**Background**

Cell-culture laboratories need a floor-standing, water-jacketed CO2 incubator that keeps cultures warm, humid and in a set share of CO2. Staff open it many times a day and want to see the cultures without letting the gas out. We expect to sell 3,000 a year.

**Goals**

- Chamber of at least 165 L, with four levels. Each level holds 12 well plates (128 x 86 mm) in one layer and carries 14 kg.
- Set point from 5 K above the room to 50 °C, and up to 15% CO2.
- In a 20 °C room it reaches 37 °C within 12 hours of filling. In a power cut it then loses no more than 2 K in the first hour.
- At least 2.5 L of water for humidity.
- Loose chamber fittings come out without tools and bear autoclaving at 121 °C. Fixed surfaces are wiped with 70% ethanol.
- The outside opens with a pull of 50 N or less. All doors open at least 120 degrees. An open outer door bears 100 N of leaning at its free edge.
- One person can roll it aside for cleaning.

**Constraints**

- It passes an 850 mm doorway with anything that swivels turned outward. Closed, it stands in a bay 800 mm deep, under a shelf 1,300 mm above the floor.
- Filled mass, without cultures, at most 200 kg.
- 115 V through a standard IEC cord, at most 4 A, including an accessory socket for 1 A.
- CO2 arrives at 1 bar in 1/4 in hose. Water is filled through 3/8 in hose.
- IEC 61010-1 and 61010-2-010. No single fault in the temperature control may overheat the cultures.
- Factory cost at most 2,400 US dollars.

## Design

**How much water**

The brief pulls the water both ways: a power cut wants more, the 12-hour warm-up and the 200 kg limit want less. I start with the losses. The tank has about 1.9 m² of wall. Behind 20 to 25 mm of foam, 23 mm on average, at 0.04 W/mK that is 1.9 x 0.04 / 0.023 = 3.3 W/K. The front, the bare edges of the floor and the tank's steel supports bring it to about 4.2 W/K.

At 37 °C in a 20 °C room I lose 4.2 x 17 = 71 W, or 257 kJ in an hour. With 43 kg of water, 180 kJ/K, and about 30 kJ/K of steel, the fall is 1.2 K. Half the water would give 2.1 K and fail. For warming I choose a 150 W heater. Water and steel need about 210 kJ/K x 17 K = 3.6 MJ. With 114 W left after the average loss, that takes 8.7 hours. Twice the water would take over 15 hours.

So the gap is 24 mm at the sides, back and floor, and 41 mm above the chamber, which holds about 45 L to the roof and 43 L in use. At 50 °C the loss is 4.2 x 30 = 126 W, which leaves 24 W of the heater for what this sum omits.

An immersion element at the floor would need another sealed hole below the waterline. I use a bought silicone mat, 470 x 410 mm, glued under the tank floor, so the water circulates from its lowest point.

**Flat walls under a water head**

The tank is two boxes of 1.2 mm stainless 304, one inside the other, welded to a 1.5 mm front panel. Filled to the roof, 748 mm of water puts 7.3 kPa on the floor. In plain bending, an unstayed floor about 523 mm across would see 0.32 x 0.0073 x 523² / 1.2² = 440 MPa, about twice the yield of 304, so it would bulge. Thicker sheet would cost mass and money. Eight folded stays tie the two walls together instead: two under the floor, four at the sides, two behind. The longest span at the floor, from weld to wall, is then about 215 mm, and the stress 0.0073 x 215² / (2 x 1.2²) = 117 MPa. The vent stays open, so the tank never holds pressure.

The chamber is 541 x 681 mm and 498 mm deep inside, about 183 L. Its long corners are coved at 25 mm and its back at 15 mm, for wiping.

**Where the controls go**

Across the width I add the chamber, two water gaps with their sheets, 25 mm of foam and 7 mm of play a side, and the case: 660 mm outside. The castors stand 311 mm off centre and a turned brake lever reaches 72 mm further, so the doorway sees about 767 mm. Controls beside the chamber, 120 mm wide, would make that 887 mm and fail. On top they bring the height to 1,146 mm, well under the shelf.

The castors screw through a square-tube frame into nuts in the base. Filled mass is 167 kg. With 16 kg on each of four shelves it is 231 kg. On an even floor that is 58 kg on each castor. On an uneven one, two diagonal castors can take nearly all of it, 116 kg each, unless the frame twists enough to share it. Castors rated at 90 kg would fall 26 kg short, so I buy them rated at 136 kg, with wheels 32 mm wide and a 1/2 in stem.

**Moving damp air with a dry motor**

Still air would leave the shelves uneven and recover slowly after each opening. A blower wheel under the ceiling draws air through a HEPA cartridge and sends it down behind the side ducts, over a water pan. A motor in the chamber would sit in near-saturated air, so it stands in a well through the roof water, with its shaft passing a sealed plate. The CO2 sensor has its own well and reads 0 to 20%.

The opening is 482 mm wide, and the door gasket leaves 479 mm. Shelves 470 mm square pass through it and take 3 x 5 plates. Each lies in two channels, and the channels hang by keyholes on tabs lanced from the ducts, at 17 heights 32 mm apart. At rest a tab carries (157 + 21) / 4 = 45 N. Ball slides would pull more easily, but they would not suit autoclaving and wet air, so the shelves slide dry.

**Two doors**

One solid door would empty the gas at every look. Behind the insulated outer door I put a glass one: two toughened 3 mm panes with a clear heating film, so it stays free of dew. A foil heater does the same for the face around the opening. A quarter-turn knob draws the glass onto its gasket. If someone tugs the latched knob with 50 N, the 4 mm keeper wire sees at most 123 MPa.

The outer door closes by a magnetic gasket, so it lands on flat painted steel, apart from the joints between the front strips and the case and two 6 mm lead slots in the top strip. It hangs on two lift-off hinges 673 mm apart. Take the door as 10 kg and add the 100 N lean at 664 mm: the top hinge is pulled with 98 x 334 / 673 + 100 x 664 / 673 = 147 N. The pull acts 24 mm above the fixed leaf and tips it, so the upper screw's half takes 147 x 61 / 29 = 309 N. If 18 mm of the aluminium foot resists, a 3 mm foot would see 166 MPa, close to its yield, before the 198 N of downward load is added. So the foot is 5 mm thick, and the pull gives 309 x 14.5 / (18 x 5² / 6) = 60 MPa. The 6 mm pin sees about 166 MPa.

**Heat that must stop**

A solid-state relay pulses the mat. In series is a two-pole relay, driven from a second probe, and the mat has its own thermostat and fuse. The glass and face heaters run at 24 V. The mat takes 1.3 A, the 24 V supply 1.3 A at a power factor of 1, and the accessory socket 1.0 A.

**Making 3,000**

The cost limit rules out press tools for most of the large walls. Case, tank and covers are laser-cut and folded, then welded or screwed. Only the chamber back and the pan are drawn, because they need rounded floors. Each shelf has 289 holes, so shelves are turret-punched. Channels and stays, eight of each per cabinet, are 24,000 a year apiece and earn blanking tools.

Bezel, knob, scroll and blower wheel are injection moulded, with draft and even walls. The 624 x 834 mm door liner is thermoformed, because an injection mould that size would weigh on the cost. Hinge leaves are sawn from an extrusion. Motor, sensors, heaters, valve, relays, glass and castors are bought.

**Building it**

1. Weld the chamber and its back to the front panel, stitch on the stays, draw the jacket shut over them and plug-weld it. Add the wells and fittings.
2. Fit the heater mat and foam. Screw the tank to the base from below, lower the case over it, and add the dolly and castors.
3. Pass the blower and sensor in through the chamber. Add the deck with its electrics, the face heater and frame, and the front strips.
4. Fit the controls, then the ducts, channels, filter, pan, gasket and shelves.
5. Hang the glass door, close the cover, and lift on the outer door.

**Check against the brief**

- Chamber volume: met, about 183 L.
- Plates: met, 15 a level.
- Shelf load: designed for 16 kg; to be tested, with the shelf drawn out too.
- Set point: to be tested at both ends. At 50 °C I estimate a loss of 126 W against 150 W of heating. At 5 K above the room only 21 W is lost, and the blower gives 6 W of that. So the controller holds the glass and face heaters to 12 W together there, and the test must show that the glass stays clear.
- Warm-up and power cut: to be tested; 8.7 hours and 1.2 K estimated. The front panel touches the case's steel edges, and that leak is not in my sum. I must work it out before release, for the 50 °C set point too.
- CO2: to be tested at 15%; the sensor reads to 20%.
- Humidity water: met, 3 L.
- Loose fittings: met for shelves, channels, ducts and pan, which are stainless and held by weight, keys, keyholes or wing nuts. Open for the HEPA filter, the blower's plastic scroll, the glass door's gasket and the stopper with its vent filter, which also come out by hand: none is specified for 121 °C yet. Either they must be, or the buyer must agree that the filters are replaced and the rest wiped; no answer is in yet. The wheel stays on its shaft and is wiped.
- Wiping with ethanol: to be tested on the ABS door liner and control panel.
- Opening pull: to be tested; I expect about 30 N.
- Door angles: met, 189 degrees outside and 151 for the glass.
- Lean on the door: to be tested. The 5 mm foot of the top hinge's fixed leaf stays well under its yield, but the hold of the clinch nuts is unproven.
- Rolling aside: to be tested. It has four castors, two braked. With full shelves on a rough floor two of them may carry 116 kg each, within their rating of 136 kg.
- Doorway: met, about 767 mm.
- Bay: met, about 692 mm deep with the castors turned back, and 1,146 mm high.
- Filled mass: met, 167 kg.
- Current: not shown. 410 W / 115 V = 3.6 A holds only at a power factor of 1, and the 24 V supply isn't specified with power-factor correction. It must be, or its true current has to be added up against the 4 A.
- Gas, water and mains connections: met, with barbs for both hoses and a C14 inlet.
- Safety standards and single fault: standards to be tested, single fault missed. A stuck switch on the 56 W glass heater alone could hold the chamber 56 / 4.2 = 13 K above the room, too warm for a low set point. Before release the second probe must therefore also cut the 24 V feed of the glass and face heaters, at the cost of one more relay. Both probes end on one control board, so I must still check that the second one cuts all the heat when the controller hangs. The circuit that drives the new relay, its place and its wiring have to be worked out with that.
- Factory cost: not costed. Parts, labour and tools have to be priced against the 2,400 dollars. Folded sheet, few press tools and the thermoformed liner serve it.

The model doesn't have two changes due before release yet: it lacks the relay that cuts the 24 V feed of the glass and face heaters, and a stop for each door.

I accept some weak spots. A shelf with 16 kg on it needs about 0.4 x 178 = 71 N to start sliding. Draining the tank means taking off the kick plate, and reaching the electronics means taking off the top cover.

One hazard I don't accept: neither door has a stop of its own, so a hard push can knock it against the case or the other door. Each needs a stop, which isn't in the model yet.

design.py (build123d, millimetres) builds the pieces and their assembly, and ends with product, the parts list, where each made piece names the folder of its shop programs. Its other words: bodies: what moves as one, the first standing still; joins: how the copies of a body hold; joints: a tree, each at 0 in the pose drawn; stops: copies that meet at the end of a range; followers: pushed along until they touch; springs: their two ends; order: each copy with the way it comes from, and how far; show: about six seconds of the product at work; bends: pressed aside as the other moves; in_place: wound, tied or threaded where it sits; carries: the load of its use; yearly: how many are made in a year; spec: the ratings, loads, sizes and flows of such a product; turn: leaves its place by turning; harnesses: wires and cables with their ends, holds and runs, cut to length; fills: oil, gas, sand, potting or vacuum in a vessel, not drawn. Part 1 of 3:

FILE: design.py
from math import cos, radians, sin, tan

from build123d import *

# The case front is y = 0. Panels have their origin on the centre line, at the level that they stand on.

# Case
WIDTH, DEPTH, CASE_H, TOP_H = 660, 550, 883, 120
HALF = WIDTH / 2
T, BASE_T = 1.2, 1.5
STILE, CASE_LIP, BASE_LIP, BASE_FRONT = 33, 20, 30, 45
BASE_PLAY, BASE_SHORT = 0.5, 1.5  # at each side and behind: the case drops over it and is pushed back
KICK_H, HEADER_H, STRIP_W = 48, 66, 593
PILOT, CLEAR = 3.2, 4.5  # for 4.2 tapping screws and M4
KICK_SCREWS = [(-290, 21), (290, 21)]
HEADER_SCREWS = [(x, -19) for x in (-287, -223, 223, 287)]
SIDE_SCREWS = [(y, 17) for y in (70, 275, 480)]
DECK_SCREWS = [(s * 318, y) for s in (-1, 1) for y in (60, 275, 490)]
COVER_SCREWS = [(105, 72), (DEPTH - 105, 72)]
PORT_X, PORT_Z, PORT_D = 260, -29, 27  # fill on the right; vent on the left
SAMPLE_PORT, VENT_D = (-239, -16), 16
SLOT_X, SLOT_W, SLOT_H = 277, 6, 24
HINGE_TIE = (-275, 946)

# Dolly
CASTOR_H, WHEEL_D, WHEEL_W, TRAIL = 105, 76, 32, 24
RAIL, RAIL_WALL, DOLLY_OUT = 38, 2, 10
SLEEVE_D, SLEEVE_WALL = 17, 1.5  # keeps the stem from crushing the rail
SLEEVE_L = RAIL - 2 * RAIL_WALL - 0.5  # slides into the raw tube, and the weld bridges the play
FOOT_THREAD, FOOT_PITCH, FOOT_HOLE = 12.7, 1.954, 13.5
FEET = [(s * (HALF - RAIL / 2), y) for y in (16, DEPTH - 16) for s in (-1, 1)]
FLOOR = CASTOR_H + RAIL
DECK = FLOOR + CASE_H
MID = 572  # height of the middle of chamber and glass door

# Tank, about MID
CHAMBER_W, CHAMBER_H, CHAMBER_D, COVE, BACK_DISH, BACK_COVE = 541, 681, 498, 25, 20, 15
PANEL_W, PANEL_T, PANEL_LOW, PANEL_TOP = 620, 1.5, -383, 392
OPENING_W, OPENING_H, OPENING_R = 482, 620, 40
FACE_T, FOIL_T, FACE_TOP = 0.8, 0.4, DECK - HEADER_H - 0.5 - MID
REED, REED_W, REED_H, REED_T, FOIL_TAIL, TAIL_L = (180, 326), 24, 8, 3.4, 200, 7  # behind the glass door's top rail
WATER, WATER_TOP = 24, 41  # 44.5 L of jacket
STAY_L, STAY_W, STAY_X, STAY_Z, STAY_BACK_Z = 440, 16, 90, (-170, 30), -80  # tie both walls against 7 kPa of water
STAY_H, PLUG_WELD, PLUG_OFF, PLUG_WELDS = WATER - 0.1, 6, 9, range(-200, 201, 100)
TANK_Y = T + PANEL_T
BACK_Y = TANK_Y + CHAMBER_D
JACKET_W = CHAMBER_W + 2 * WATER + 4 * T
JACKET_LOW, JACKET_TOP = -CHAMBER_H / 2 - WATER - 2 * T, CHAMBER_H / 2 + WATER_TOP + 2 * T
JACKET_Y = BACK_Y + WATER + 2 * T
CEILING, ROOF = MID + CHAMBER_H / 2, MID + JACKET_TOP
WELL, WELL_W, WELL_D, WELL_R = (122, 250), 185, 140, 15
WELL_H = ROOF - CEILING - T + 2
WELL_LEDGE, WELD_GAP = 3.5, 0.2  # the wells stand on the chamber, so only the jacket places them
SENSOR, SENSOR_WELL_D = (-110, 290), 50
ACCESS, ACCESS_D, TUBE_WALL = (-190, 240), 31.75, 1.5  # 1 1/4 in tube, for a No. 6 stopper
STOPPER_PROUD = 8
ELBOW_D, ELBOW_R, ELBOW_LEG, ELBOW_DROP, ELBOW_Y = 12, 24, 24, 20, 23
DRAIN_X, DRAIN_Y, DRAIN_WINDOW = 200, 41, (80, 27)  # room for a thumb beside the coupling
DRAIN_Z = MID + JACKET_LOW + T - ELBOW_R - ELBOW_DROP
FLOAT, TANK_EARTH = (-30, 350), (250, 440)
PAD_Y, PAD_T, PAD_LEADS = 320, 1.5, (212, 542.5)  # the heater lies under the floor, behind the drain
BOSS_D, BOSS_H, BOSS_SPIGOT, BOSS_THREAD, BOSS_PITCH = 22, 20, 19, 16, 1.5
BEARER_X, BEARER_W, BEARER_Y, BEARER_L = 255, 30, 13, 524  # both ends lie over the cross rails
BEARER_H = MID + JACKET_LOW - FLOOR - BASE_T
BEARER_SCREWS = (90, DEPTH - 90)
BATT, BACK_BATT, TOP_BATT = 25, 10, 12  # back and top take two layers
SIDE_BATT, FLOOR_BATT = (520, 770), (470, 410)
BARB_L, BARB_BORE = 26, 7  # crests 11.2, for 3/8 in hose
BARB = [(4.6, 0), (5.6, 5), (5.6, 5.4), (4.75, 5.4), (5.6, 10.4), (5.6, 10.8), (4.75, 10.8), (4.75, 17), (6, 20), (6, BARB_L), (4.95, BARB_L), (4.95, BARB_L + 4)]
CAP_D, CAP_L, CAP_BORE, CAP_END = 20, 20, 10.4, 4

# Blower, under the ceiling
BLOWER = (140, 250)
GASKET_T, SQUEEZED, PLATE_T, PLATE_RIM = 2.5, 1.8, 2, 28  # sponge, squeezed 28% by about 100 N a wing nut
PLATE_W, PLATE_D = WELL_W + 2 * PLATE_RIM, WELL_D + 2 * PLATE_RIM
PLATE_Z = CEILING - SQUEEZED - PLATE_T
STUD_HEAD, STUD_HEAD_T = 12, 1.5  # the heads limit the gaskets' squeeze
PLATE_STUDS = [(a * (PLATE_W / 2 - 10), b * (PLATE_D / 2 - 10)) for a in (-1, 0, 1) for b in (-1, 0, 1) if a or b]
SENSOR_W, SENSOR_D, SENSOR_STUDS, SENSOR_SCREWS = 100, 70, [(-38, 0), (38, 0)], [(0, -14), (0, 14)]
SENSOR_RING, SENSOR_CORD, SENSOR_GROOVE = 32, 1.5, 1.15
MOTOR_SCREWS, SEAL_WASHER_T = [(-16, 0), (16, 0)], 0.5
PROBES, NOZZLE, SAMPLE = [(45, 281), (45, 307)], (45, 205), (52, 248)
FAN_D, FAN_H, FAN_BLADES, FAN_GAP, SHAFT_D, SHAFT_FLAT = 89, 38, 24, 4, 6, 2.5
DISC_T, HUB_D, HUB_H, HUB_SLIT, BAND_H = 3, 12, 14, (2.2, 6.5), 5
SCROLL_R, SCROLL_OFF, SCROLL_H, SCROLL_WALL = 60, (4, 6), 45.5, 2
SCROLL_MOUTH, SCROLL_EARS, EAR_W, EAR_T = (-70, 20), [(61, 63), (61, -51), (-53, -51)], 22, 3
SPIGOT_D, SPIGOT_BORE, SPIGOT_L, GROOVE_D, GROOVE_W, GROOVE_Z = 69.1, 63, 17, 66.2, 2.8, 11
HEPA_D, HEPA_H, HEPA_BORE = 145, 45, 69.7  # squeezes the O-ring 12%

# Ducts, shelves and pan
DUCT_T, DUCT_X, DUCT_Y, DUCT_L = 1, 239, 250, 460
DUCT_H, DUCT_ARCH, DUCT_FOOT = 630, 45, 40
DUCT_TOP = MID - CHAMBER_H / 2 + DUCT_H
DUCT_STUDS = [(0, 100), (0, 400)]
DUCT_PLAY, DUCT_KEY, DUCT_KEY_H, DUCT_LIP, DUCT_RELIEF = 1, 420, 5, 11, 12  # the side ducts key into the top duct
TAB_W, TAB_L, TAB_H, TAB_SPAN, TAB_FIRST, TAB_PITCH, TABS = 8, 10, 2.3, 400, 70, 32, 17
TAB_SEAT = -TAB_L / 2 + 2.25
CHANNEL_H, CHANNEL_LEDGE = 24, 17
POCKET_H, NECK_H, ENTRY_H, KEYHOLE_L = 6, 3.4, 10.4, 12  # keyholes, so that a drawn shelf cannot lever the channel off
SHELF, SHELF_H, SHELF_HOLE, SHELF_PITCH, SHELF_HOLES = 470, 19, 10, 25, 17
SHELF_SPLAY = 12  # the rims touch the channels at their lower edge, below the tabs
SHELF_TOP = SHELF / 2 - SHELF_H * tan(radians(SHELF_SPLAY))
SHELF_FLAT = SHELF_TOP - 2 * T * tan(radians(45 - SHELF_SPLAY / 2))
SHELF_Y = BACK_Y - SHELF / 2 - 0.2
CHANNELS = [MID - CHAMBER_H / 2 + TAB_FIRST + k * TAB_PITCH + TAB_SEAT - POCKET_H / 2 for k in (2, 6, 10, 14)]
PAN_W, PAN_D, PAN_H, PAN_T, PAN_RIM, PAN_R = 310, 245, 55, 0.8, 13, 40  # 3 L

# Glass door, about its own middle, seen from the front
GLASS_LEFT, GLASS_RIGHT, GLASS_H, GLASS_R, GLASS_Y = -276, 264, 664, 63, -14.5
FRAME_T, FRAME_W, FRAME_WALL, PANE_T, FILM_T = 17, 13, 1.2, 3, 0.3
SPACER_T, SPACER_W, SPACER_WALL, SPACER_JOINT = 5.5, 6, 0.5, 0.2
PACK_T, GLAZING_T = 2 * PANE_T + FILM_T + SPACER_T, 1.6  # the rubber takes up 0.5 of sealant and the glass's scatter
STRAP_L, STRAP_T = 70, 1.5
PANE_LEFT, PANE_INSET, SPACER_INSET, SPACER_R = -257, FRAME_WALL + GLAZING_T, 7, 18
HINGE_RAIL_W, WIRE_BORE, TAIL_Z, TAIL_GAP = 28, 12, 270, 12
PIVOT_X = GLASS_LEFT + FRAME_T / 2
PIVOT = [(WIRE_BORE / 2 - 0.1, -14), (WIRE_BORE / 2 - 0.1, 0), (8, 0), (8, 1.5), (4.7, 1.5), (4.7, 6.5)]
PIVOT_BORE, BEARING_D, END_PLAY = 7, 12.7, 0.3  # flanged bearing, 3/8 x 1/2 in
BRACKET_X, BRACKET_L, BRACKET_H, BRACKET_OUT, BRACKET_T = -242, 77, 24.5, 26, 2
BRACKET_Z, BRACKET_SCREW = GLASS_H / 2 + STRAP_T + 3 + END_PLAY, 15
BRACKET_SCREWS = [(BRACKET_X + dx, s * (BRACKET_Z + BRACKET_SCREW)) for s in (-1, 1) for dx in (-20, 20)]
KEEPER_X, KEEPER_W, KEEPER_H, KEEPER_T = 267, 29, 76, 2
KEEPER_SCREWS = [(283, -16), (283, 16)]
SPARE_INSERTS = [(-x, z) for x, z in BRACKET_SCREWS + KEEPER_SCREWS]
LOOP_X, LOOP_SPAN, LOOP_D, LOOP_R = 272.5, 62, 4, 8
LATCH_X, LATCH_LEFT, LATCH_H, LATCH_T, LATCH_PLAY = 232, 203, 78, 1.5, 0.3
KNOB_PLAY, WAVE_T = 0.2, 0.7  # the wave washer's fitted height
KNOB_R, KNOB_OFF, KNOB_H, KNOB_WALL, TONGUE_R, TONGUE_T = 33, (5, 8), 10.3, 2.5, 45, 3
POINTER, POINTER_H = [(-22, 5), (28, 20), (-9, 34)], 6
STOP_R, STOP_ANGLE, LATCH_TURN = 18, 200, 90
KNOB_Y = GLASS_Y - FRAME_T / 2 - LATCH_T - KNOB_PLAY
LOOP_Y = KNOB_Y - TONGUE_T - LOOP_D / 2
SEAL_T, SEAL_W, SEAL_GRIP = 1.5, 9, TANK_Y - 0.3
SEAL = [(-SEAL_T, SEAL_T), (SEAL_W, SEAL_T), (SEAL_W, 0), (0, 0), (0, -SEAL_GRIP), (SEAL_W, -SEAL_GRIP), (SEAL_W, -SEAL_GRIP - SEAL_T), (-SEAL_T, -SEAL_GRIP - SEAL_T)]
LIP_H = 1.5 - GLASS_Y - PACK_T / 2
SEAL_LIP = [(-0.6, SEAL_T), (1, SEAL_T), (4.9, LIP_H), (4.1, LIP_H)]  # bent 1.5 by the glass; leans outward, so pressure in the chamber lifts it

# Outer door and bezel share one bow
DOOR_BACK, DOOR_EDGE, BOW_ANGLE, BOW_R = -14, -57, 9.3, 1900
DOOR_H, DOOR_Z, SKIN_T, SKIN_LIP, CAP_LIP = 838, 595, 1, 27, 13
LINER_W, LINER_H, LINER_T = 624, 834, 1.8
RECESS_W, RECESS_H, RECESS_DEPTH, RECESS_Z, RECESS_R = 590, 770, 31, -15, 20
CORE_W, CORE_H = 600, 800
STRIP_X, STRIP_Z, STRIP_B, STRIP_T = 305.5, 396, 12, 12.7  # gasket's middle line and section
BELLOWS, BELLOWS_FOLD, BELLOWS_WALL = (1.2, 7.8), 3.8, 0.8
MAGNET_W, MAGNET_T = 9, 3
HINGE, KNUCKLE_R, LEAF_L, LEAF_W, LEAF_T, HINGE_PIN = (-334, DOOR_BACK / 2), 6, 45, 21, 5, 6
PIN_L, PIN_PRESS, PIN_RUN = 80, 5.97, 6.1
HINGES, LEAF_HOLE, LEAF_SCREWS, WASHER_T = (245, 918), 14.5, (8, 37), 1.6

# Control top, about the deck's underside
BEZEL_LOW, BEZEL_WALL, GROOVES, BEZEL_GROOVE = -3, 2.8, (38, 78), 2.4
KEYPAD_W, KEYPAD_H, KEYPAD_Z, KEYPAD_Y, KEYPAD_T = 290, 74, 55, -76, 0.3
KEYS = [(-121, 0, 20, 13, 2), (-79, 0, 20, 13, 2), (32, 0, 16, 10, 2), (-35, -23, 18, 10, 4.9), (-13, -23, 18, 10, 4.9), (32, 19, 10, 18, 4.9), (32, -19, 10, 18, 4.9)]
KEY_H, WINDOW_PLAY = 0.6, 1
KEY_BODY, KEY_TOP, KEY_TRAVEL = 3.5, 8, 0.25
MESSAGE, MESSAGE_W, MESSAGE_H = (-23, 0), 76, 13
NUMBERS, NUMBER_W, NUMBER_H = [(95, 15), (95, -14)], 38, 19
LAMPS = [(-52, 20), (-34, 20), (-16, 20), (4, 20), (67, 17), (67, -13), (-121, 17), (-121, -16)]
DISPLAY_W, DISPLAY_H, DISPLAY_Y, BOARD_T = 270, 68, -68.7, 1.6
DISPLAY_SCREWS = [(-100, 12), (-54, -23), (9, -23), (51, 9), (126, 0)]
DISPLAY_PLUG = (-85, -22)
DRAWER_HALF, DRAWER_Y, DRAWER_TOP, DRAWER_BACK = 324, -50, 115, 12
TAPE_W, TAPE_L = 9, 2 * DRAWER_HALF - 4 * T  # seals both banks of the gutter behind the bezel
DRAWER_FOOT, DRAWER_FOOT_W = (300, 43), 18
DRAWER_SCREWS = [(x, 22) for x in (-230, 0, 230)] + [(s * DRAWER_FOOT[0], DRAWER_FOOT[1]) for s in (-1, 1)]
BEZEL_SCREWS = [(x, z) for x in (-240, 240) for z in (22, 94)]
SWITCH, SWITCH_W, SWITCH_H = (-31, 58), 22, 30

# In the mains switch, about the rocker's pivot: each pole has a plunger, a spring and a blade
THROW, POLES, POLE_WELL = 20, [(0, -7), (0, 7)], 6
TRUNNION_D, TRUNNION_END, SWITCH_PLAY = 2, 14.2, 0.1
GUIDE_D, GUIDE_L, PLUNGER_D, PLUNGER_REACH = 5, 11.5, 3, 12.5  # the reach is to the middle of the round tip
SPRING_WIRE, SPRING_D, SPRING_FREE, SPRING_L, SPRING_SEAT = 0.35, 2.8, 10.5, 8, 2
BLADE_L, BLADE_T, BLADE_SLOPE, BLADE_R = 12, 0.6, 15, 1.2
BLADE_RIDGE = -(PLUNGER_REACH * cos(radians(BLADE_SLOPE + THROW / 2)) + PLUNGER_D / 2) / cos(radians(BLADE_SLOPE))
BLADE_FOOT = BLADE_RIDGE - BLADE_L / 2 * tan(radians(BLADE_SLOPE)) - BLADE_T

# On the deck
BOARD, BOARD_W, BOARD_D, STANDOFF_H = (-60, 125), 140, 90, 8
BOARD_HOLES = [(a * (BOARD_W / 2 - 5), b * (BOARD_D / 2 - 5)) for a in (-1, 1) for b in (-1, 1)]
SUPPLY, SUPPLY_SCREWS = (-180, 470), [(-55, 0), (55, 0)]
RELAY, RELAY_SCREWS = (-70, 440), [(0, -24), (0, 24)]
CUT_OUT, CUT_OUT_D, CUT_OUT_SCREWS = (5, 455), 33, [(-30, 0), (30, 0)]
VALVE, VALVE_SCREWS, TUBE_D = (90, 420), [(-20, 0), (20, 0)], 6
INLET, OUTLET, GAS_IN, SOCKET_SCREWS = (-285, 60), (-200, 80), (90, 22), (-20, 20)
EARTH, DRAWER_EARTH, CASE_EARTH, COVER_EARTH, BOND = (-305, 430), (-225, -25), (-318, 220), (-290, 290), (265, 410)
EARTH_WASHER_T, EARTH_RING_T, EARTH_TAB_L = 0.5, 0.8, 12  # on the main stud the inlet has its own ring, and supply and outlet share a second
VENTS = [(x, 85) for x in range(-140, -40, 10)]
HATCH, HATCH_W, HATCH_D = (100, 250), 170, 150
BUSHES, BUSH_D = [SENSOR, (265, 490), FLOAT, (-280, 82), (190, 70)], 38  # a socket for the float switch passes
TIES = [(-255, 130, 0), (-255, 320, 0), (-110, 520, 90), (-165, 260, 0), (-100, 45, 0), (-200, 80, 90), (140, 100, 90), (-10, 220, 0), (-110, 225, 0), (-65, 270, 0), (25, 390, 90), (190, 490, 90)]


def fold(plane, corners, t, start, end):
    """Adds sheet along a line of outside corners, bent at a radius of t, from start to end off the plane."""
    outer = [Vector(c) for c in corners]
    ways = [(b - a).normalized() for a, b in zip(outer, outer[1:])]
    inward = [ways[0].cross(ways[1]).normalized().cross(way) * t for way in ways]
    inner = [p + (a + b) / (1 + a.dot(b) / t**2) for p, a, b in zip(outer, [Vector(), *inward], [*inward, Vector()])]
    with BuildSketch(plane.offset(start)) as section:
        with BuildLine():
            FilletPolyline(*outer, radius=2 * t)
            FilletPolyline(*inner, radius=t)
            Line(outer[0], inner[0])
            Line(outer[-1], inner[-1])
        make_face()
    extrude(section.sketch, end - start, dir=plane.z_dir)


def pierce(plane, spots, shape, reach=3):
    """Cuts a shape, or a hole of that diameter, at each spot, to reach on both sides of the plane."""
    with BuildSketch(plane) as cuts, Locations(*spots):
        Circle(shape / 2) if isinstance(shape, (int, float)) else add(shape)
    extrude(cuts.sketch, reach, both=True, mode=Mode.SUBTRACT)


def oblong(w, h, r=0):
    with BuildSketch() as outline:
        RectangleRounded(w, h, r) if r else Rectangle(w, h)
    return outline.sketch


def block(x0, x1, y0, y1, z0, z1, mode=Mode.ADD):
    with Locations(((x0 + x1) / 2, (y0 + y1) / 2, (z0 + z1) / 2)):
        Box(abs(x1 - x0), abs(y1 - y0), abs(z1 - z0), mode=mode)


def post(d, z0, z1, spots=((0, 0),), sides=0, taper=0, mode=Mode.ADD):
    """Round, or a polygon d across its flats, from z0 to z1."""
    with BuildSketch(Plane.XY.offset(z0)) as foot, Locations(*spots):
        RegularPolygon(d / 2, sides, major_radius=False) if sides else Circle(d / 2)
    extrude(foot.sketch, z1 - z0, taper=taper, mode=mode)


def turned(profile, bore=0):
    with BuildPart() as part:
        with BuildSketch(Plane.XZ):
            Polygon((bore / 2, profile[0][1]), *profile, (bore / 2, profile[-1][1]), align=None)
        revolve(axis=Axis.Z)
    return part.part


def slab(w, h, t, r=0):
    with BuildPart() as part:
        extrude(oblong(w, h, r), t)
    return part.part


def ring(d, bore, length):
    return turned([(d / 2, 0), (d / 2, length)], bore)


def plug(w, h, r, depth, draft, floor_r, rim_r, grow=0):
    """The inside of a drawn or formed dish, standing on its plate; grow gives the outside."""
    with BuildPart() as part:
        extrude(oblong(w + 2 * grow, h + 2 * grow, r + grow), depth + grow, taper=draft)
        fillet(part.edges().group_by(Axis.Z)[-1], floor_r + grow)
        block(-w / 2 - 60, w / 2 + 60, -h / 2 - 60, h / 2 + 60, -20, grow)
        if rim_r:
            fillet(part.faces().filter_by(Plane.XY).sort_by(Axis.Z)[1].inner_wires()[0].edges(), rim_r - grow)
    return part.part


def bow(inset=0, back=DOOR_BACK):
    """Plan of door and bezel."""
    edge = DOOR_EDGE + inset / cos(radians(BOW_ANGLE))
    side = edge - inset * tan(radians(BOW_ANGLE))
    with BuildSketch() as plan:
        Polygon((inset - HALF, back), (inset - HALF, side), (0, edge - HALF * tan(radians(BOW_ANGLE))), (HALF - inset, side), (HALF - inset, back), align=None)
        fillet(plan.vertices().sort_by(Axis.Y)[0], BOW_R - inset)
    return plan.sketch


def across(y):
    """The upright plane at y, with x and z as its axes."""
    return Plane.XZ.offset(-y)


def beside(x):
    return Plane.YZ.offset(x)


def moved(spots, origin):
    return [(x + origin[0], y + origin[1]) for x, y in spots]


# Dolly


def make_side_rail():
    with BuildPart() as part:
        extrude(across(DEPTH / 2) * oblong(RAIL, RAIL, 3), DEPTH / 2 + DOLLY_OUT, both=True)
        pierce(across(DEPTH / 2), [(0, 0)], oblong(RAIL - 2 * RAIL_WALL, RAIL - 2 * RAIL_WALL, 1), DEPTH)
        pierce(Plane.XY, [(0, y) for _, y in FEET[::2]], FOOT_HOLE, RAIL)
    return part.part


def make_cross_rail():
    with BuildPart() as part:
        extrude(Plane.YZ * oblong(RAIL, RAIL, 3), HALF - RAIL, both=True)
        pierce(Plane.YZ, [(0, 0)], oblong(RAIL - 2 * RAIL_WALL, RAIL - 2 * RAIL_WALL, 1), HALF)
    return part.part


def make_sleeve():
    return ring(SLEEVE_D, SLEEVE_D - 2 * SLEEVE_WALL, SLEEVE_L)


# Case


def make_base():
    x, rear = HALF - T - BASE_PLAY, DEPTH - T - BASE_SHORT
    with BuildPart() as part:
        fold(Plane.XZ, [(-x, BASE_LIP), (-x, 0), (x, 0), (x, BASE_LIP)], BASE_T, 2 * BASE_T - rear, -T - 2 * BASE_T)
        fold(Plane.YZ, [(T, BASE_FRONT), (T, 0), (rear, 0), (rear, BASE_LIP)], BASE_T, 2 * BASE_T - x, x - 2 * BASE_T)
        pierce(Plane.XY, FEET, FOOT_HOLE)
        pierce(Plane.XY, [(s * BEARER_X, y) for s in (-1, 1) for y in BEARER_SCREWS], CLEAR)
        pierce(Plane.YZ, SIDE_SCREWS, PILOT, HALF)
        pierce(across(T), KICK_SCREWS, PILOT)
        pierce(across(T), [(DRAIN_X, BASE_FRONT / 2)], oblong(*DRAIN_WINDOW, 8))
    return part.part


def make_case():
    wall = CASE_H - 2 * T
    with BuildPart() as part:
        fold(Plane.XY, [(HALF - STILE, 0), (HALF, 0), (HALF, DEPTH), (-HALF, DEPTH), (-HALF, 0), (STILE - HALF, 0)], T, 0, wall)
        for s in (-1, 1):
            fold(Plane.XZ, [(s * HALF, wall - 10), (s * HALF, CASE_H), (s * (HALF - CASE_LIP), CASE_H)], T, 6 - DEPTH, -6)
        fold(Plane.YZ, [(DEPTH, wall - 10), (DEPTH, CASE_H), (DEPTH - CASE_LIP, CASE_H)], T, CASE_LIP + 2 - HALF, HALF - CASE_LIP - 2)
        pierce(Plane.XY.offset(CASE_H), DECK_SCREWS, PILOT)
        pierce(Plane.XY.offset(CASE_H), [CASE_EARTH], 4)
        pierce(Plane.YZ, SIDE_SCREWS, CLEAR, HALF + 1)
        pierce(across(0), [(HINGE[0] + LEAF_HOLE, z - dz - FLOOR) for z in HINGES for dz in LEAF_SCREWS], 5.4)
        pierce(across(DEPTH), [(ACCESS[0], ACCESS[1] + MID - FLOOR)], ACCESS_D + 1)
    return part.part


def make_kick_plate():
    with BuildPart() as part:
        block(-STRIP_W / 2, STRIP_W / 2, 0, T, 0, KICK_H)
        pierce(across(0), KICK_SCREWS, CLEAR)
    return part.part


def make_header():
    with BuildPart() as part:
        block(-STRIP_W / 2, STRIP_W / 2, 0, T, -HEADER_H, 0)
        pierce(across(0), HEADER_SCREWS, CLEAR)
        pierce(across(0), [(PORT_X, PORT_Z)], PORT_D)
        pierce(across(0), [(-PORT_X, PORT_Z), SAMPLE_PORT], VENT_D)
        pierce(across(0), [(-SLOT_X, -HEADER_H), (SLOT_X, -HEADER_H)], oblong(SLOT_W, 2 * SLOT_H, 2.5))
    return part.part


def make_deck():
    x = HALF - T - 0.2
    with BuildPart() as part:
        fold(Plane.XZ, [(-x, 85), (-x, 0), (x, 0), (x, 85)], T, 2 * T - DEPTH, -3 * T)
        fold(Plane.YZ, [(100, 0), (DEPTH, 0), (DEPTH, TOP_H - T - 0.3)], T, 2 * T - x, x - 2 * T)
        fold(Plane.YZ, [(100, T), (T, T), (T, -30)], T, CASE_LIP + 2 - HALF, HALF - CASE_LIP - 2)
        pierce(across(T), HEADER_SCREWS, PILOT)
        pierce(across(T), [(PORT_X, PORT_Z)], oblong(30, 30, 5))
        pierce(across(T), [(-PORT_X, PORT_Z)], oblong(VENT_D, 20, 5))
        pierce(across(T), [SAMPLE_PORT], 8.4)
        pierce(Plane.YZ, COVER_SCREWS, PILOT, HALF)
        pierce(Plane.XY, [*DECK_SCREWS, CASE_EARTH], CLEAR)
        pierce(Plane.XY, DRAWER_SCREWS + moved(SUPPLY_SCREWS, SUPPLY) + moved(VALVE_SCREWS, VALVE), PILOT)
        pierce(Plane.XY, moved(RELAY_SCREWS, RELAY) + moved(CUT_OUT_SCREWS, CUT_OUT), PILOT)
        pierce(Plane.XY, moved(BOARD_HOLES, BOARD), 4.2)
        pierce(Plane.XY, [EARTH, BOND], 4)
        pierce(Plane.XY, BUSHES, BUSH_D)
        pierce(Plane.XY, [HATCH], oblong(HATCH_W, HATCH_D, 10))
        pierce(across(DEPTH), [INLET, OUTLET], oblong(28, 28, 1))
        pierce(across(DEPTH), [(x + dx, z) for x, z in (INLET, OUTLET) for dx in SOCKET_SCREWS], 2.3)
        pierce(across(DEPTH), [GAS_IN], 8.4)
        pierce(across(DEPTH), VENTS, oblong(4, 30, 1.5))
    return part.part


def make_cover():
    with BuildPart() as part:
        fold(Plane.XZ, [(-HALF, 2), (-HALF, TOP_H), (HALF, TOP_H), (HALF, 2)], T, -DEPTH, 0)
        pierce(Plane.YZ, COVER_SCREWS, CLEAR, HALF + 1)
    return part.part


def make_drawer_front():
    """The wings fold down from the top, so the gutter has no seam, and their feet brace the bezel."""
    x, near, far = DRAWER_HALF, DRAWER_FOOT[1] - DRAWER_FOOT_W / 2, DRAWER_FOOT[1] + DRAWER_FOOT_W / 2
    with BuildPart() as part:
        fold(Plane.YZ, [(32, T), (DRAWER_Y, T), (DRAWER_Y, DRAWER_TOP), (DRAWER_BACK, DRAWER_TOP)], T, 2 * T - x, x - 2 * T)
        fold(Plane.XZ, [(-x, 3 * T), (-x, DRAWER_TOP), (x, DRAWER_TOP), (x, 3 * T)], T, -DRAWER_BACK, -DRAWER_Y - 2 * T)
        for s in (-1, 1):
            block(s * x, s * (x - T), DRAWER_BACK, far, 3 * T, 80)
            fold(Plane.XZ, [(s * x, 20), (s * x, T), (s * (DRAWER_FOOT[0] - 8), T)], T, -far, -near)
        pierce(Plane.XY.offset(T), DRAWER_SCREWS, CLEAR)
        pierce(Plane.XY.offset(T), [DRAWER_EARTH], 4)
        pierce(across(DRAWER_Y), BEZEL_SCREWS, 4)
        pierce(across(DRAWER_Y), [(DISPLAY_PLUG[0], DISPLAY_PLUG[1] + KEYPAD_Z)], oblong(40, 30, 5))
        pierce(beside(-x), [SWITCH], oblong(SWITCH_W, SWITCH_H))
    return part.part


def bezel_body(inset=0):
    """The bezel as a solid; inset by its wall, the room in it."""
    with BuildPart() as part:
        extrude(bow(inset), TOP_H + 10, both=True)
        with BuildSketch(across(DOOR_BACK)), Locations((0, (TOP_H + BEZEL_LOW) / 2)):
            Rectangle(WIDTH - 2 * inset, TOP_H - BEZEL_LOW - 2 * inset)
        extrude(amount=80, taper=1, mode=Mode.INTERSECT)
        fillet([e for e in part.edges() if e.center().Y < DOOR_BACK - 1], 1 if inset else 2)
        with BuildSketch(across(KEYPAD_Y + inset)), Locations((0, KEYPAD_Z)):
            Rectangle(KEYPAD_W + 1 + inset, KEYPAD_H + 1 + inset)
        extrude(amount=16, taper=-20, mode=Mode.SUBTRACT)
        for z in () if inset else GROOVES:
            skin = bow(-3, DOOR_EDGE + 1) - bow(0.8)
            extrude(skin.moved(Pos(0, 0, z)), BEZEL_GROOVE / 2, both=True, mode=Mode.SUBTRACT)
    return part.part


def make_bezel():
    panel = Plane(origin=(0, KEYPAD_Y, KEYPAD_Z), x_dir=(1, 0, 0), z_dir=(0, -1, 0))
    with BuildPart() as part:
        add(bezel_body())
        add(bezel_body(BEZEL_WALL), mode=Mode.SUBTRACT)
        for plane, spots, d, pilot, long, deep in ((across(DRAWER_Y), BEZEL_SCREWS, 7, 2.9, 19.6, 17), (panel.offset(KEYPAD_Y - DISPLAY_Y), DISPLAY_SCREWS, 5, 1.75, 6, 6)):
            with BuildSketch(plane), Locations(*spots):
                Circle(d / 2)
            extrude(amount=long, taper=-0.7)
            with BuildSketch(plane), Locations(*spots):
                Circle(pilot / 2)
            extrude(amount=deep, taper=0.6, mode=Mode.SUBTRACT)
        pierce(panel, [key[:2] for key in KEYS], oblong(9, 9, 1))
        pierce(panel, LAMPS, 4)
        pierce(panel, [MESSAGE], oblong(MESSAGE_W + WINDOW_PLAY, MESSAGE_H + WINDOW_PLAY))
        pierce(panel, NUMBERS, oblong(NUMBER_W + WINDOW_PLAY, NUMBER_H + WINDOW_PLAY))
        with BuildSketch(across(DOOR_BACK)), Locations((-HALF, SWITCH[1])):
            Rectangle(20, SWITCH_H + 8)
        extrude(amount=33, taper=1, mode=Mode.SUBTRACT)
    return part.part


def keypad_face(z=0):
    """A block that ends in the film's face, with the keys embossed."""
    with BuildPart() as part:
        block(-KEYPAD_W / 2 - 10, KEYPAD_W / 2 + 10, -KEYPAD_H / 2 - 10, KEYPAD_H / 2 + 10, -5, z)
        for x, y, w, h, r in KEYS:
            extrude(oblong(w, h, r).moved(Pos(x, y, z)), KEY_H, taper=55)
    return part.part


def make_keypad():
    with BuildPart() as part:
        add(keypad_face(KEYPAD_T))
        add(keypad_face(), mode=Mode.SUBTRACT)
        extrude(oblong(KEYPAD_W, KEYPAD_H), 2, mode=Mode.INTERSECT)
        pierce(Plane.XY, [MESSAGE], oblong(MESSAGE_W + WINDOW_PLAY, MESSAGE_H + WINDOW_PLAY, 0.5))
        pierce(Plane.XY, NUMBERS, oblong(NUMBER_W + WINDOW_PLAY, NUMBER_H + WINDOW_PLAY, 0.5))
    return part.part


def make_window_film():
    """Smoke-tinted, and laminated under the whole keypad: it closes the three windows, and the digits shine through it."""
    with BuildPart() as part:
        add(slab(KEYPAD_W, KEYPAD_H, KEYPAD_T))
        pierce(Plane.XY, [key[:2] for key in KEYS], oblong(9, 9, 1))
    return part.part


def make_display_board():
    with BuildPart() as part:
        add(slab(DISPLAY_W, DISPLAY_H, BOARD_T))
        pierce(Plane.XY, DISPLAY_SCREWS, 2.5)
    return part.part


def make_control_board():
    with BuildPart() as part:
        add(slab(BOARD_W, BOARD_D, BOARD_T))
        pierce(Plane.XY, BOARD_HOLES, 3.2)
    return part.part


# Tank


def jacket_outline(inset=0):
    return oblong(JACKET_W - 2 * inset, JACKET_TOP - JACKET_LOW - 2 * inset, COVE - inset).moved(Pos(0, (JACKET_TOP + JACKET_LOW) / 2))


def pierce_wells(z, grow):
    pierce(Plane.XY.offset(z), [WELL], oblong(WELL_W + 2 * grow, WELL_D + 2 * grow, WELL_R + grow))
    pierce(Plane.XY.offset(z), [SENSOR], SENSOR_WELL_D + 2 * grow)


def make_front_panel():
    with BuildPart() as part:
        block(-PANEL_W / 2, PANEL_W / 2, T, TANK_Y, PANEL_LOW, PANEL_TOP)
        pierce(across(T), [(0, 0)], oblong(OPENING_W, OPENING_H, OPENING_R))
        pierce(across(T), BRACKET_SCREWS + KEEPER_SCREWS + SPARE_INSERTS, 7.1)
        pierce(across(T), [(-SLOT_X, PANEL_TOP), (SLOT_X, PANEL_TOP)], oblong(16, 12, 3))
        pierce(across(T), [((REED[0] + FOIL_TAIL) / 2, PANEL_TOP)], oblong(40, 12, 3))
    return part.part


def face_sheet(t):
    with BuildPart() as part:
        block(-STRIP_W / 2, STRIP_W / 2, FLOOR + KICK_H + 0.5 - MID, FACE_TOP, 0, t)
        pierce(Plane.XY, [(0, 0)], oblong(OPENING_W, OPENING_H, OPENING_R))
        pierce(Plane.XY, BRACKET_SCREWS + KEEPER_SCREWS + SPARE_INSERTS, 9.3)
        pierce(Plane.XY, [REED], oblong(REED_W + 1, REED_H + 1, 1))
    return part.part


def make_face_frame():
    return face_sheet(FACE_T)


def make_chamber():
    with BuildPart() as part:
        with BuildSketch(across(TANK_Y)):
            RectangleRounded(CHAMBER_W + 2 * T, CHAMBER_H + 2 * T, COVE + T)
            RectangleRounded(CHAMBER_W, CHAMBER_H, COVE, mode=Mode.SUBTRACT)
        extrude(amount=BACK_DISH - CHAMBER_D)
        pierce_wells(CHAMBER_H / 2, -WELL_LEDGE)
    return part.part


def back_plug(grow=0):
    with BuildPart() as part:
        extrude(oblong(CHAMBER_W + 2 * grow, CHAMBER_H + 2 * grow, COVE + grow).moved(Pos(0, 0, -20)), BACK_DISH + 20 + grow)
        fillet(part.edges().group_by(Axis.Z)[-1], BACK_COVE + grow)
    return part.part


def make_chamber_back():
    with BuildPart() as part:
        add(back_plug(T))
        add(back_plug(), mode=Mode.SUBTRACT)
        split(bisect_by=Plane.XY)
        pierce(Plane.XY.offset(BACK_DISH), [(ACCESS[0], -ACCESS[1])], ACCESS_D + 0.1)
    return part.part


def make_jacket():  # the holes over the stays are filled by plug welds from outside
    bend = ELBOW_LEG + ELBOW_R
    with BuildPart() as part:
        extrude(across(TANK_Y) * (jacket_outline() - jacket_outline(T)), TANK_Y - JACKET_Y)
        pierce_wells(JACKET_TOP, WELD_GAP)
        for s in (-1, 1):
            pierce(Plane.XY.offset(JACKET_LOW), [(s * STAY_X + PLUG_OFF, DUCT_Y + y) for y in PLUG_WELDS], PLUG_WELD)
            pierce(beside(s * JACKET_W / 2), [(DUCT_Y + y, z - s * PLUG_OFF) for y in PLUG_WELDS for z in STAY_Z], PLUG_WELD)
        pierce(Plane.XY.offset(JACKET_TOP), [(-PORT_X, ELBOW_Y + bend), (PORT_X, ELBOW_Y + bend)], ELBOW_D + 0.1)
        pierce(Plane.XY.offset(JACKET_TOP), [FLOAT], BOSS_SPIGOT + 0.1)
        pierce(Plane.XY.offset(JACKET_LOW), [(DRAIN_X, DRAIN_Y + bend)], ELBOW_D + 0.1)
    return part.part


def make_jacket_back():  # plug-welded to its stays like the jacket
    with BuildPart() as part:
        extrude(jacket_outline(T + 0.05), T)
        pierce(Plane.XY, [ACCESS], ACCESS_D + 2 * WELD_GAP)
        pierce(Plane.XY, [(s * STAY_X + PLUG_OFF, STAY_BACK_Z + z) for s in (-1, 1) for z in PLUG_WELDS], PLUG_WELD)
    return part.part


def make_stay():
    with BuildPart() as part:
        fold(Plane.XZ, [(STAY_W, 0), (0, 0), (0, STAY_H), (STAY_W, STAY_H)], T, -STAY_L / 2, STAY_L / 2)
        pierce(Plane.YZ, [(y, STAY_H / 2) for y in range(-200, 201, 50)], 10)
    return part.part


def make_motor_well():
    with BuildPart() as part:
        extrude(oblong(WELL_W, WELL_D, WELL_R) - oblong(WELL_W - 2 * T, WELL_D - 2 * T, WELL_R - T), WELL_H)
    return part.part


def make_sensor_well():
    return ring(SENSOR_WELL_D, SENSOR_WELL_D - 2 * TUBE_WALL, WELL_H)


def make_access_tube():
    return ring(ACCESS_D, ACCESS_D - 2 * TUBE_WALL, DEPTH - T - BASE_SHORT - BACK_Y)


def make_elbow():
    with BuildPart() as part:
        with BuildLine(Plane.YZ):
            FilletPolyline((0, 0), (ELBOW_LEG + ELBOW_R, 0), (ELBOW_LEG + ELBOW_R, -ELBOW_R - ELBOW_DROP), radius=ELBOW_R)
        with BuildSketch(Plane.XZ):
            Circle(ELBOW_D / 2)
            Circle(ELBOW_D / 2 - 1, mode=Mode.SUBTRACT)
        sweep()
    return part.part


def make_barb():
    return turned(BARB, BARB_BORE)


BOSS = [(BOSS_SPIGOT / 2, -2), (BOSS_SPIGOT / 2, 0), (BOSS_D / 2, 0), (BOSS_D / 2, BOSS_H)]
BOSS_TAPPED, PLUG_L = 15, 12


def make_boss():
    with BuildPart() as part:
        add(turned(BOSS, BOSS_THREAD - BOSS_PITCH))
        post(BOSS_THREAD, BOSS_H - BOSS_TAPPED, BOSS_H, mode=Mode.SUBTRACT)
    return part.part


def make_bearer():
    x = BEARER_W / 2
    with BuildPart() as part:
        fold(Plane.XZ, [(x, 0), (-x, 0), (-x, BEARER_H), (x, BEARER_H)], BASE_T, -BEARER_Y - BEARER_L, -BEARER_Y)
        pierce(Plane.XY, [(0, y) for y in BEARER_SCREWS], PILOT)
    return part.part


def make_fill_cap():
    with BuildPart() as part:
        post(CAP_D, 0, CAP_L)
        fillet(part.edges().sort_by(Axis.Z)[-1], 2)
        post(CAP_BORE, 0, CAP_L - CAP_END, mode=Mode.SUBTRACT)
    return part.part


def make_stopper():  # No. 6
    return turned([(16, 0), (13, 25)], 5)




def make_side_batt():
    return slab(*SIDE_BATT, BATT)


def make_back_batt():
    with BuildPart() as part:
        extrude(jacket_outline(), BACK_BATT)
        pierce(Plane.XY, [ACCESS], ACCESS_D + 5, BATT)
    return part.part


def make_floor_batt():
    return slab(*FLOOR_BATT, BATT)


def make_top_batt():
    with BuildPart() as part:
        block(-JACKET_W / 2, JACKET_W / 2, 8, JACKET_Y, 0, TOP_BATT)
        pierce(Plane.XY, [WELL], oblong(WELL_W + 8, WELL_D + 8, WELL_R), BATT)
        pierce(Plane.XY, [SENSOR], SENSOR_WELL_D + 8, BATT)
        pierce(Plane.XY, [FLOAT], 40, BATT)
        pierce(Plane.XY, [TANK_EARTH], oblong(30, 90, 10), BATT)
        pierce(Plane.XY, [((REED[0] + FOIL_TAIL) / 2, 0)], oblong(44, 80, 10), BATT)
        pierce(Plane.XY, [(-JACKET_W / 2, 0), (JACKET_W / 2, 0)], oblong(110, 200, 10), BATT)
    return part.part


# Blower and sensor plates


def make_blower_plate():
    local = (-WELL[0], -WELL[1])
    motor = moved([BLOWER], local)
    with BuildPart() as part:
        add(slab(PLATE_W, PLATE_D, PLATE_T, 8))
        pierce(Plane.XY, PLATE_STUDS, 5)
        pierce(Plane.XY, motor, SHAFT_D + 1)
        pierce(Plane.XY, moved(MOTOR_SCREWS, motor[0]), 3.4)
        pierce(Plane.XY, moved(SCROLL_EARS, motor[0]), 4)
        pierce(Plane.XY, moved([*PROBES, NOZZLE, SAMPLE], local), 8.4)
    return part.part


def make_blower_gasket():
    with BuildPart() as part:
        add(slab(PLATE_W, PLATE_D, GASKET_T, 8))
        pierce(Plane.XY, [(0, 0)], oblong(WELL_W + 2, WELL_D + 2, WELL_R))
        pierce(Plane.XY, PLATE_STUDS, STUD_HEAD + 0.5)
    return part.part


def make_sensor_plate():
    with BuildPart() as part:
        add(slab(SENSOR_W, SENSOR_D, PLATE_T, 8))
        pierce(Plane.XY, SENSOR_STUDS, 5)
        pierce(Plane.XY, SENSOR_SCREWS, 3.4)
        pierce(Plane.XY, [(0, 0)], 18.4)
    return part.part


def make_sensor_gasket():
    with BuildPart() as part:
        add(slab(SENSOR_W, SENSOR_D, GASKET_T, 8))
        pierce(Plane.XY, SENSOR_STUDS, STUD_HEAD + 0.5)
        pierce(Plane.XY, [(0, 0)], SENSOR_WELL_D + 2)
    return part.part


def scroll_body(inset=0):
    """A volute, an offset circle with a straight outlet, hanging from z = 0."""
    (x, y), (mouth, cut_off), r = SCROLL_OFF, SCROLL_MOUTH, SCROLL_R - inset
    with BuildPart() as part:
        with BuildSketch() as plan:
            with Locations(SCROLL_OFF):
                Circle(r)
            Polygon((mouth - 2 * inset, cut_off + inset), (x, cut_off + inset), (x, y + r), (mouth - 2 * inset, y + r), align=None)
            fillet(plan.vertices().sort_by_distance((x - r, cut_off, 0))[0], 2 + inset)
        extrude(amount=inset - SCROLL_H, taper=1)
        fillet(part.edges().group_by(Axis.Z)[0].sort_by(Axis.X)[1:], 1 if inset else 1.8)
    return part.part

def make_scroll():
    with BuildPart() as part:
        add(scroll_body())
        with BuildSketch():
            for ear in SCROLL_EARS:
                SlotCenterPoint((Vector(ear) + Vector(SCROLL_OFF)) / 2, ear, EAR_W)
        extrude(amount=-EAR_T)
        add(scroll_body(SCROLL_WALL), mode=Mode.SUBTRACT)
        post(SPIGOT_D, -SCROLL_H, -SCROLL_H - SPIGOT_L)
        chamfer(part.edges().sort_by(Axis.Z)[0], 0.8)
        post(SPIGOT_BORE + 0.4, SCROLL_WALL - SCROLL_H, -SCROLL_H - SPIGOT_L, taper=0.7, mode=Mode.SUBTRACT)
        with Locations((0, 0, -SCROLL_H - GROOVE_Z - GROOVE_W / 2)):
            add(ring(SPIGOT_D + 2, GROOVE_D, GROOVE_W), mode=Mode.SUBTRACT)
        pierce(Plane.XY, SCROLL_EARS, CLEAR, EAR_T)
    return part.part


def flatted(d, flat):
    with BuildSketch() as section:
        Circle(d / 2)
        split(bisect_by=beside(flat), keep=Keep.BOTTOM)
    return section.sketch


def make_blower_wheel():
    """Pushed onto the shaft's flat; a spring band closes the slit hub."""
    with BuildPart() as part:
        post(FAN_D, 0, DISC_T)
        post(HUB_D, DISC_T, HUB_H, taper=0.5)
        with BuildSketch(Plane.XY.offset(HUB_H)):
            Rectangle(HUB_SLIT[0], HUB_D + 2)
        extrude(amount=-HUB_SLIT[1], taper=1, mode=Mode.SUBTRACT)
        with BuildSketch(Plane.XY.offset(DISC_T)), PolarLocations(FAN_D / 2 - 6, FAN_BLADES):
            Rectangle(11, 1.9, rotation=-30)
        extrude(amount=FAN_H - DISC_T, taper=0.6)
        pierce(Plane.XY, [(0, 0)], flatted(SHAFT_D - 0.03, SHAFT_FLAT), HUB_H)
    return part.part


# Chamber fittings


def make_top_duct():
    """Its four corners close the plenum and hold the side ducts down."""
    x, y, rise, wall = DUCT_X - 0.2, DUCT_L / 2, CEILING - DUCT_TOP, CHAMBER_W / 2 - DUCT_PLAY
    with BuildPart() as part:
        fold(Plane.YZ, [(-y, rise), (-y, 0), (y, 0), (y, rise)], DUCT_T, -wall, wall)
        fillet(part.edges().filter_by(Axis.Y).group_by(Axis.Z)[-1], COVE)
        pierce(Plane.XY, [(-wall, 0), (wall, 0)], oblong(2 * (wall - x + 3 * DUCT_T), DUCT_KEY + DUCT_PLAY))
        fold(Plane.XZ, [(-x, -DUCT_LIP), (-x, DUCT_T), (x, DUCT_T), (x, -DUCT_LIP)], DUCT_T, 20 - TAB_SPAN / 2, TAB_SPAN / 2 - 20)
        pierce(Plane.XY, moved([BLOWER], (0, -DUCT_Y)), SPIGOT_D + 7)
        pierce(Plane.XY, moved(DUCT_STUDS, (0, -DUCT_Y)), 5)
    return part.part


def make_side_duct():
    x, wall, root, knee = DUCT_L / 2, DUCT_X + DUCT_T - CHAMBER_W / 2 + 0.1, -TAB_L / 2, DUCT_T * tan(radians(22.5)) / 2
    tip = root + TAB_H + TAB_L - TAB_H * 2**0.5
    tabs = [(s * TAB_SPAN / 2, TAB_FIRST + k * TAB_PITCH) for s in (-1, 1) for k in range(TABS)]
    with BuildPart() as tab:
        with BuildSketch(Plane.YZ):
            Polygon((root - 1, 0), (root + knee, 0), (root + TAB_H + knee, TAB_H), (tip, TAB_H), (tip, TAB_H + DUCT_T), (root + TAB_H - knee, TAB_H + DUCT_T), (root - knee, DUCT_T), (root - 1, DUCT_T), align=None)
        extrude(amount=TAB_W / 2, both=True)
    with BuildPart() as part:
        fold(Plane.XZ, [(-x, wall), (-x, DUCT_T), (x, DUCT_T), (x, wall)], DUCT_T, DUCT_PLAY - DUCT_H, 0)
        block(-DUCT_KEY / 2, DUCT_KEY / 2, DUCT_H - DUCT_PLAY, DUCT_H + DUCT_KEY_H, 0, DUCT_T)
        for end, size in ((0, COVE), (-1, DUCT_RELIEF)):
            chamfer(part.edges().filter_by(Axis.X).group_by(Axis.Z)[0].group_by(Axis.Y)[end], size)
        pierce(Plane.XY, [(0, 0)], oblong(DUCT_L - 2 * DUCT_FOOT, 2 * DUCT_ARCH))
        pierce(Plane.XY, tabs, oblong(TAB_W, TAB_L))
        with Locations(*tabs):
            add(tab.part)
    return part.part


def make_channel():
    y = CHANNEL_H / 2
    with BuildPart() as part:
        fold(Plane.YZ, [(-y, CHANNEL_LEDGE), (-y, 0), (y, 0), (y, CHANNEL_LEDGE)], DUCT_T, -DUCT_L / 2, DUCT_L / 2)
        for x, h in ((0, POCKET_H), (KEYHOLE_L / 2, NECK_H), (KEYHOLE_L, ENTRY_H)):
            pierce(Plane.XY, [(s * TAB_SPAN / 2 - x, 0) for s in (-1, 1)], oblong(TAB_W + 1, h))
    return part.part


def make_shelf():
    z = T * sin(radians(SHELF_SPLAY))
    x = SHELF / 2 - z * tan(radians(SHELF_SPLAY))
    with BuildPart() as part:
        for plane in (Plane.XZ, Plane.YZ):
            fold(plane, [(-x, z), (-SHELF_TOP, SHELF_H), (SHELF_TOP, SHELF_H), (x, z)], T, -SHELF_FLAT, SHELF_FLAT)
        pierce(Plane.XY.offset(SHELF_H), GridLocations(SHELF_PITCH, SHELF_PITCH, SHELF_HOLES, SHELF_HOLES).local_locations, SHELF_HOLE)
    return part.part


def pan_plug(grow=0):
    return plug(PAN_W, PAN_D, PAN_R, PAN_H, 4, 12, 7, grow)


def make_pan():
    with BuildPart() as part:
        add(pan_plug(PAN_T))
        add(pan_plug(), mode=Mode.SUBTRACT)
        extrude(oblong(PAN_W + 2 * PAN_RIM, PAN_D + 2 * PAN_RIM, PAN_R + PAN_RIM), 2 * PAN_H, mode=Mode.INTERSECT)
    return part.part


def make_feather_gasket():
    with BuildPart() as part:
        with BuildSketch(Plane.XZ) as section, Locations((OPENING_W / 2, 0)):
            Polygon(*SEAL[::-1], align=None)
            Polygon(*SEAL_LIP, align=None)
        sweep(section.sketch, oblong(OPENING_W, OPENING_H, OPENING_R).wire())
    return part.part


# Glass door


def pane_outline(inset, left, left_r=0):
    with BuildSketch() as outline:
        with Locations(((left + GLASS_RIGHT - inset) / 2, 0)):
            Rectangle(GLASS_RIGHT - inset - left, GLASS_H - 2 * inset)
        fillet(outline.vertices().group_by(Axis.X)[-1], GLASS_R - inset)
        if left_r:
            fillet(outline.vertices().group_by(Axis.X)[0], left_r)
    return outline.sketch


def make_pane():  # toughened, so bought cut to size
    with BuildPart() as part:
        extrude(pane_outline(PANE_INSET, PANE_LEFT), PANE_T)
    return part.part


def spacer_band(w):
    left = PANE_LEFT + 1 + SPACER_W / 2
    return pane_outline(SPACER_INSET - w / 2, left - w / 2, SPACER_R + w / 2) - pane_outline(SPACER_INSET + w / 2, left + w / 2, SPACER_R - w / 2)


def make_spacer():
    with BuildPart() as part:
        extrude(spacer_band(SPACER_W), SPACER_T / 2, both=True)
        pierce(Plane.XY, [(0, 0)], spacer_band(SPACER_W - 2 * SPACER_WALL), SPACER_T / 2 - SPACER_WALL)
        pierce(Plane.XY, [(PANE_LEFT, 0)], oblong(20, SPACER_JOINT), SPACER_T)
    return part.part


def make_glazing_channel():
    with BuildPart() as part:
        extrude(pane_outline(FRAME_WALL, PANE_LEFT - GLAZING_T), PACK_T / 2 + GLAZING_T, both=True)
        pierce(Plane.XY, [(0, 0)], pane_outline(PANE_INSET, PANE_LEFT), PACK_T / 2)
        pierce(Plane.XY, [(0, 0)], pane_outline(FRAME_W, GLASS_LEFT + HINGE_RAIL_W), FRAME_T)
        pierce(Plane.XY, [(PANE_LEFT, TAIL_Z)], oblong(30, TAIL_GAP), FRAME_T)
    return part.part


def make_corner_strap():  # welded to the frame and pinned by the pivot, it carries the glass
    with BuildPart() as part:
        extrude(oblong(STRAP_L, FRAME_T, 3).moved(Pos((STRAP_L - FRAME_T) / 2, 0)), STRAP_T)
        pierce(Plane.XY, [(0, 0)], WIRE_BORE)
    return part.part


def make_door_frame():
    with BuildPart() as part:
        extrude(pane_outline(0, GLASS_LEFT + HINGE_RAIL_W), FRAME_T / 2, both=True)
        pierce(Plane.XY, [(0, 0)], pane_outline(FRAME_WALL, GLASS_LEFT), FRAME_T / 2 - FRAME_WALL)
        pierce(Plane.XY, [(0, 0)], pane_outline(FRAME_W, GLASS_LEFT), FRAME_T)
    return part.part


def make_hinge_rail():
    slot = PANE_LEFT - GLAZING_T - PIVOT_X
    with BuildPart() as part:
        with BuildSketch() as section:
            with Locations(((HINGE_RAIL_W - FRAME_T) / 2, 0)):
                Rectangle(HINGE_RAIL_W, FRAME_T)
            fillet(section.vertices().group_by(Axis.X)[0], 3)
            Circle(WIRE_BORE / 2, mode=Mode.SUBTRACT)
            with Locations((slot + 10, 0)):
                Rectangle(20, FRAME_T - 2 * FRAME_WALL, mode=Mode.SUBTRACT)
            with Locations((slot, 0)):
                Rectangle(slot, 6, mode=Mode.SUBTRACT)
        extrude(amount=GLASS_H / 2 - 0.2, both=True)
    return part.part


def make_pivot():  # hollow, for the heater's leads
    return turned(PIVOT, PIVOT_BORE)


def make_pivot_bracket():
    with BuildPart() as part:
        fold(Plane.YZ, [(0, BRACKET_H), (0, 0), (-BRACKET_OUT, 0)], BRACKET_T, -BRACKET_L / 2, BRACKET_L / 2)
        pierce(Plane.XY, [(s * (PIVOT_X - BRACKET_X), GLASS_Y) for s in (-1, 1)], BEARING_D)
        pierce(Plane.XZ, [(x - BRACKET_X, BRACKET_SCREW) for x, _ in BRACKET_SCREWS[:2]], 5.5)
    return part.part


def make_latch_plate():
    left, right, back = LATCH_LEFT - LATCH_X, GLASS_RIGHT + 2 * LATCH_T - LATCH_X, -FRAME_T - 2 * LATCH_T - LATCH_PLAY
    with BuildPart() as part:
        fold(Plane.XZ, [(left, 0), (right, 0), (right, back), (right - 14, back)], LATCH_T, -LATCH_H / 2, LATCH_H / 2)
        fillet(part.edges().filter_by(Axis.Z).group_by(Axis.X)[0], 5)
        pierce(Plane.XY, [(0, 0)], 7.1)
        with BuildSketch():
            SlotArc(CenterArc((0, 0), STOP_R, STOP_ANGLE, LATCH_TURN, mode=Mode.PRIVATE), 4.3)
        extrude(amount=-LATCH_T, mode=Mode.SUBTRACT)
    return part.part


def knob_body(inset=0):
    with BuildPart() as part:
        post(2 * (KNOB_R - inset), 0, KNOB_H - inset, [KNOB_OFF], taper=2)
        fillet(part.edges().sort_by(Axis.Z)[-1], 3 - inset)
        with BuildSketch(Plane.XY.offset(KNOB_H - inset - 2)) as pointer:
            Polygon(*POINTER, align=None)
            fillet(pointer.vertices(), 3.5)
            if inset:
                offset(amount=-inset)
        extrude(amount=POINTER_H + 2, taper=2)
    return part.part
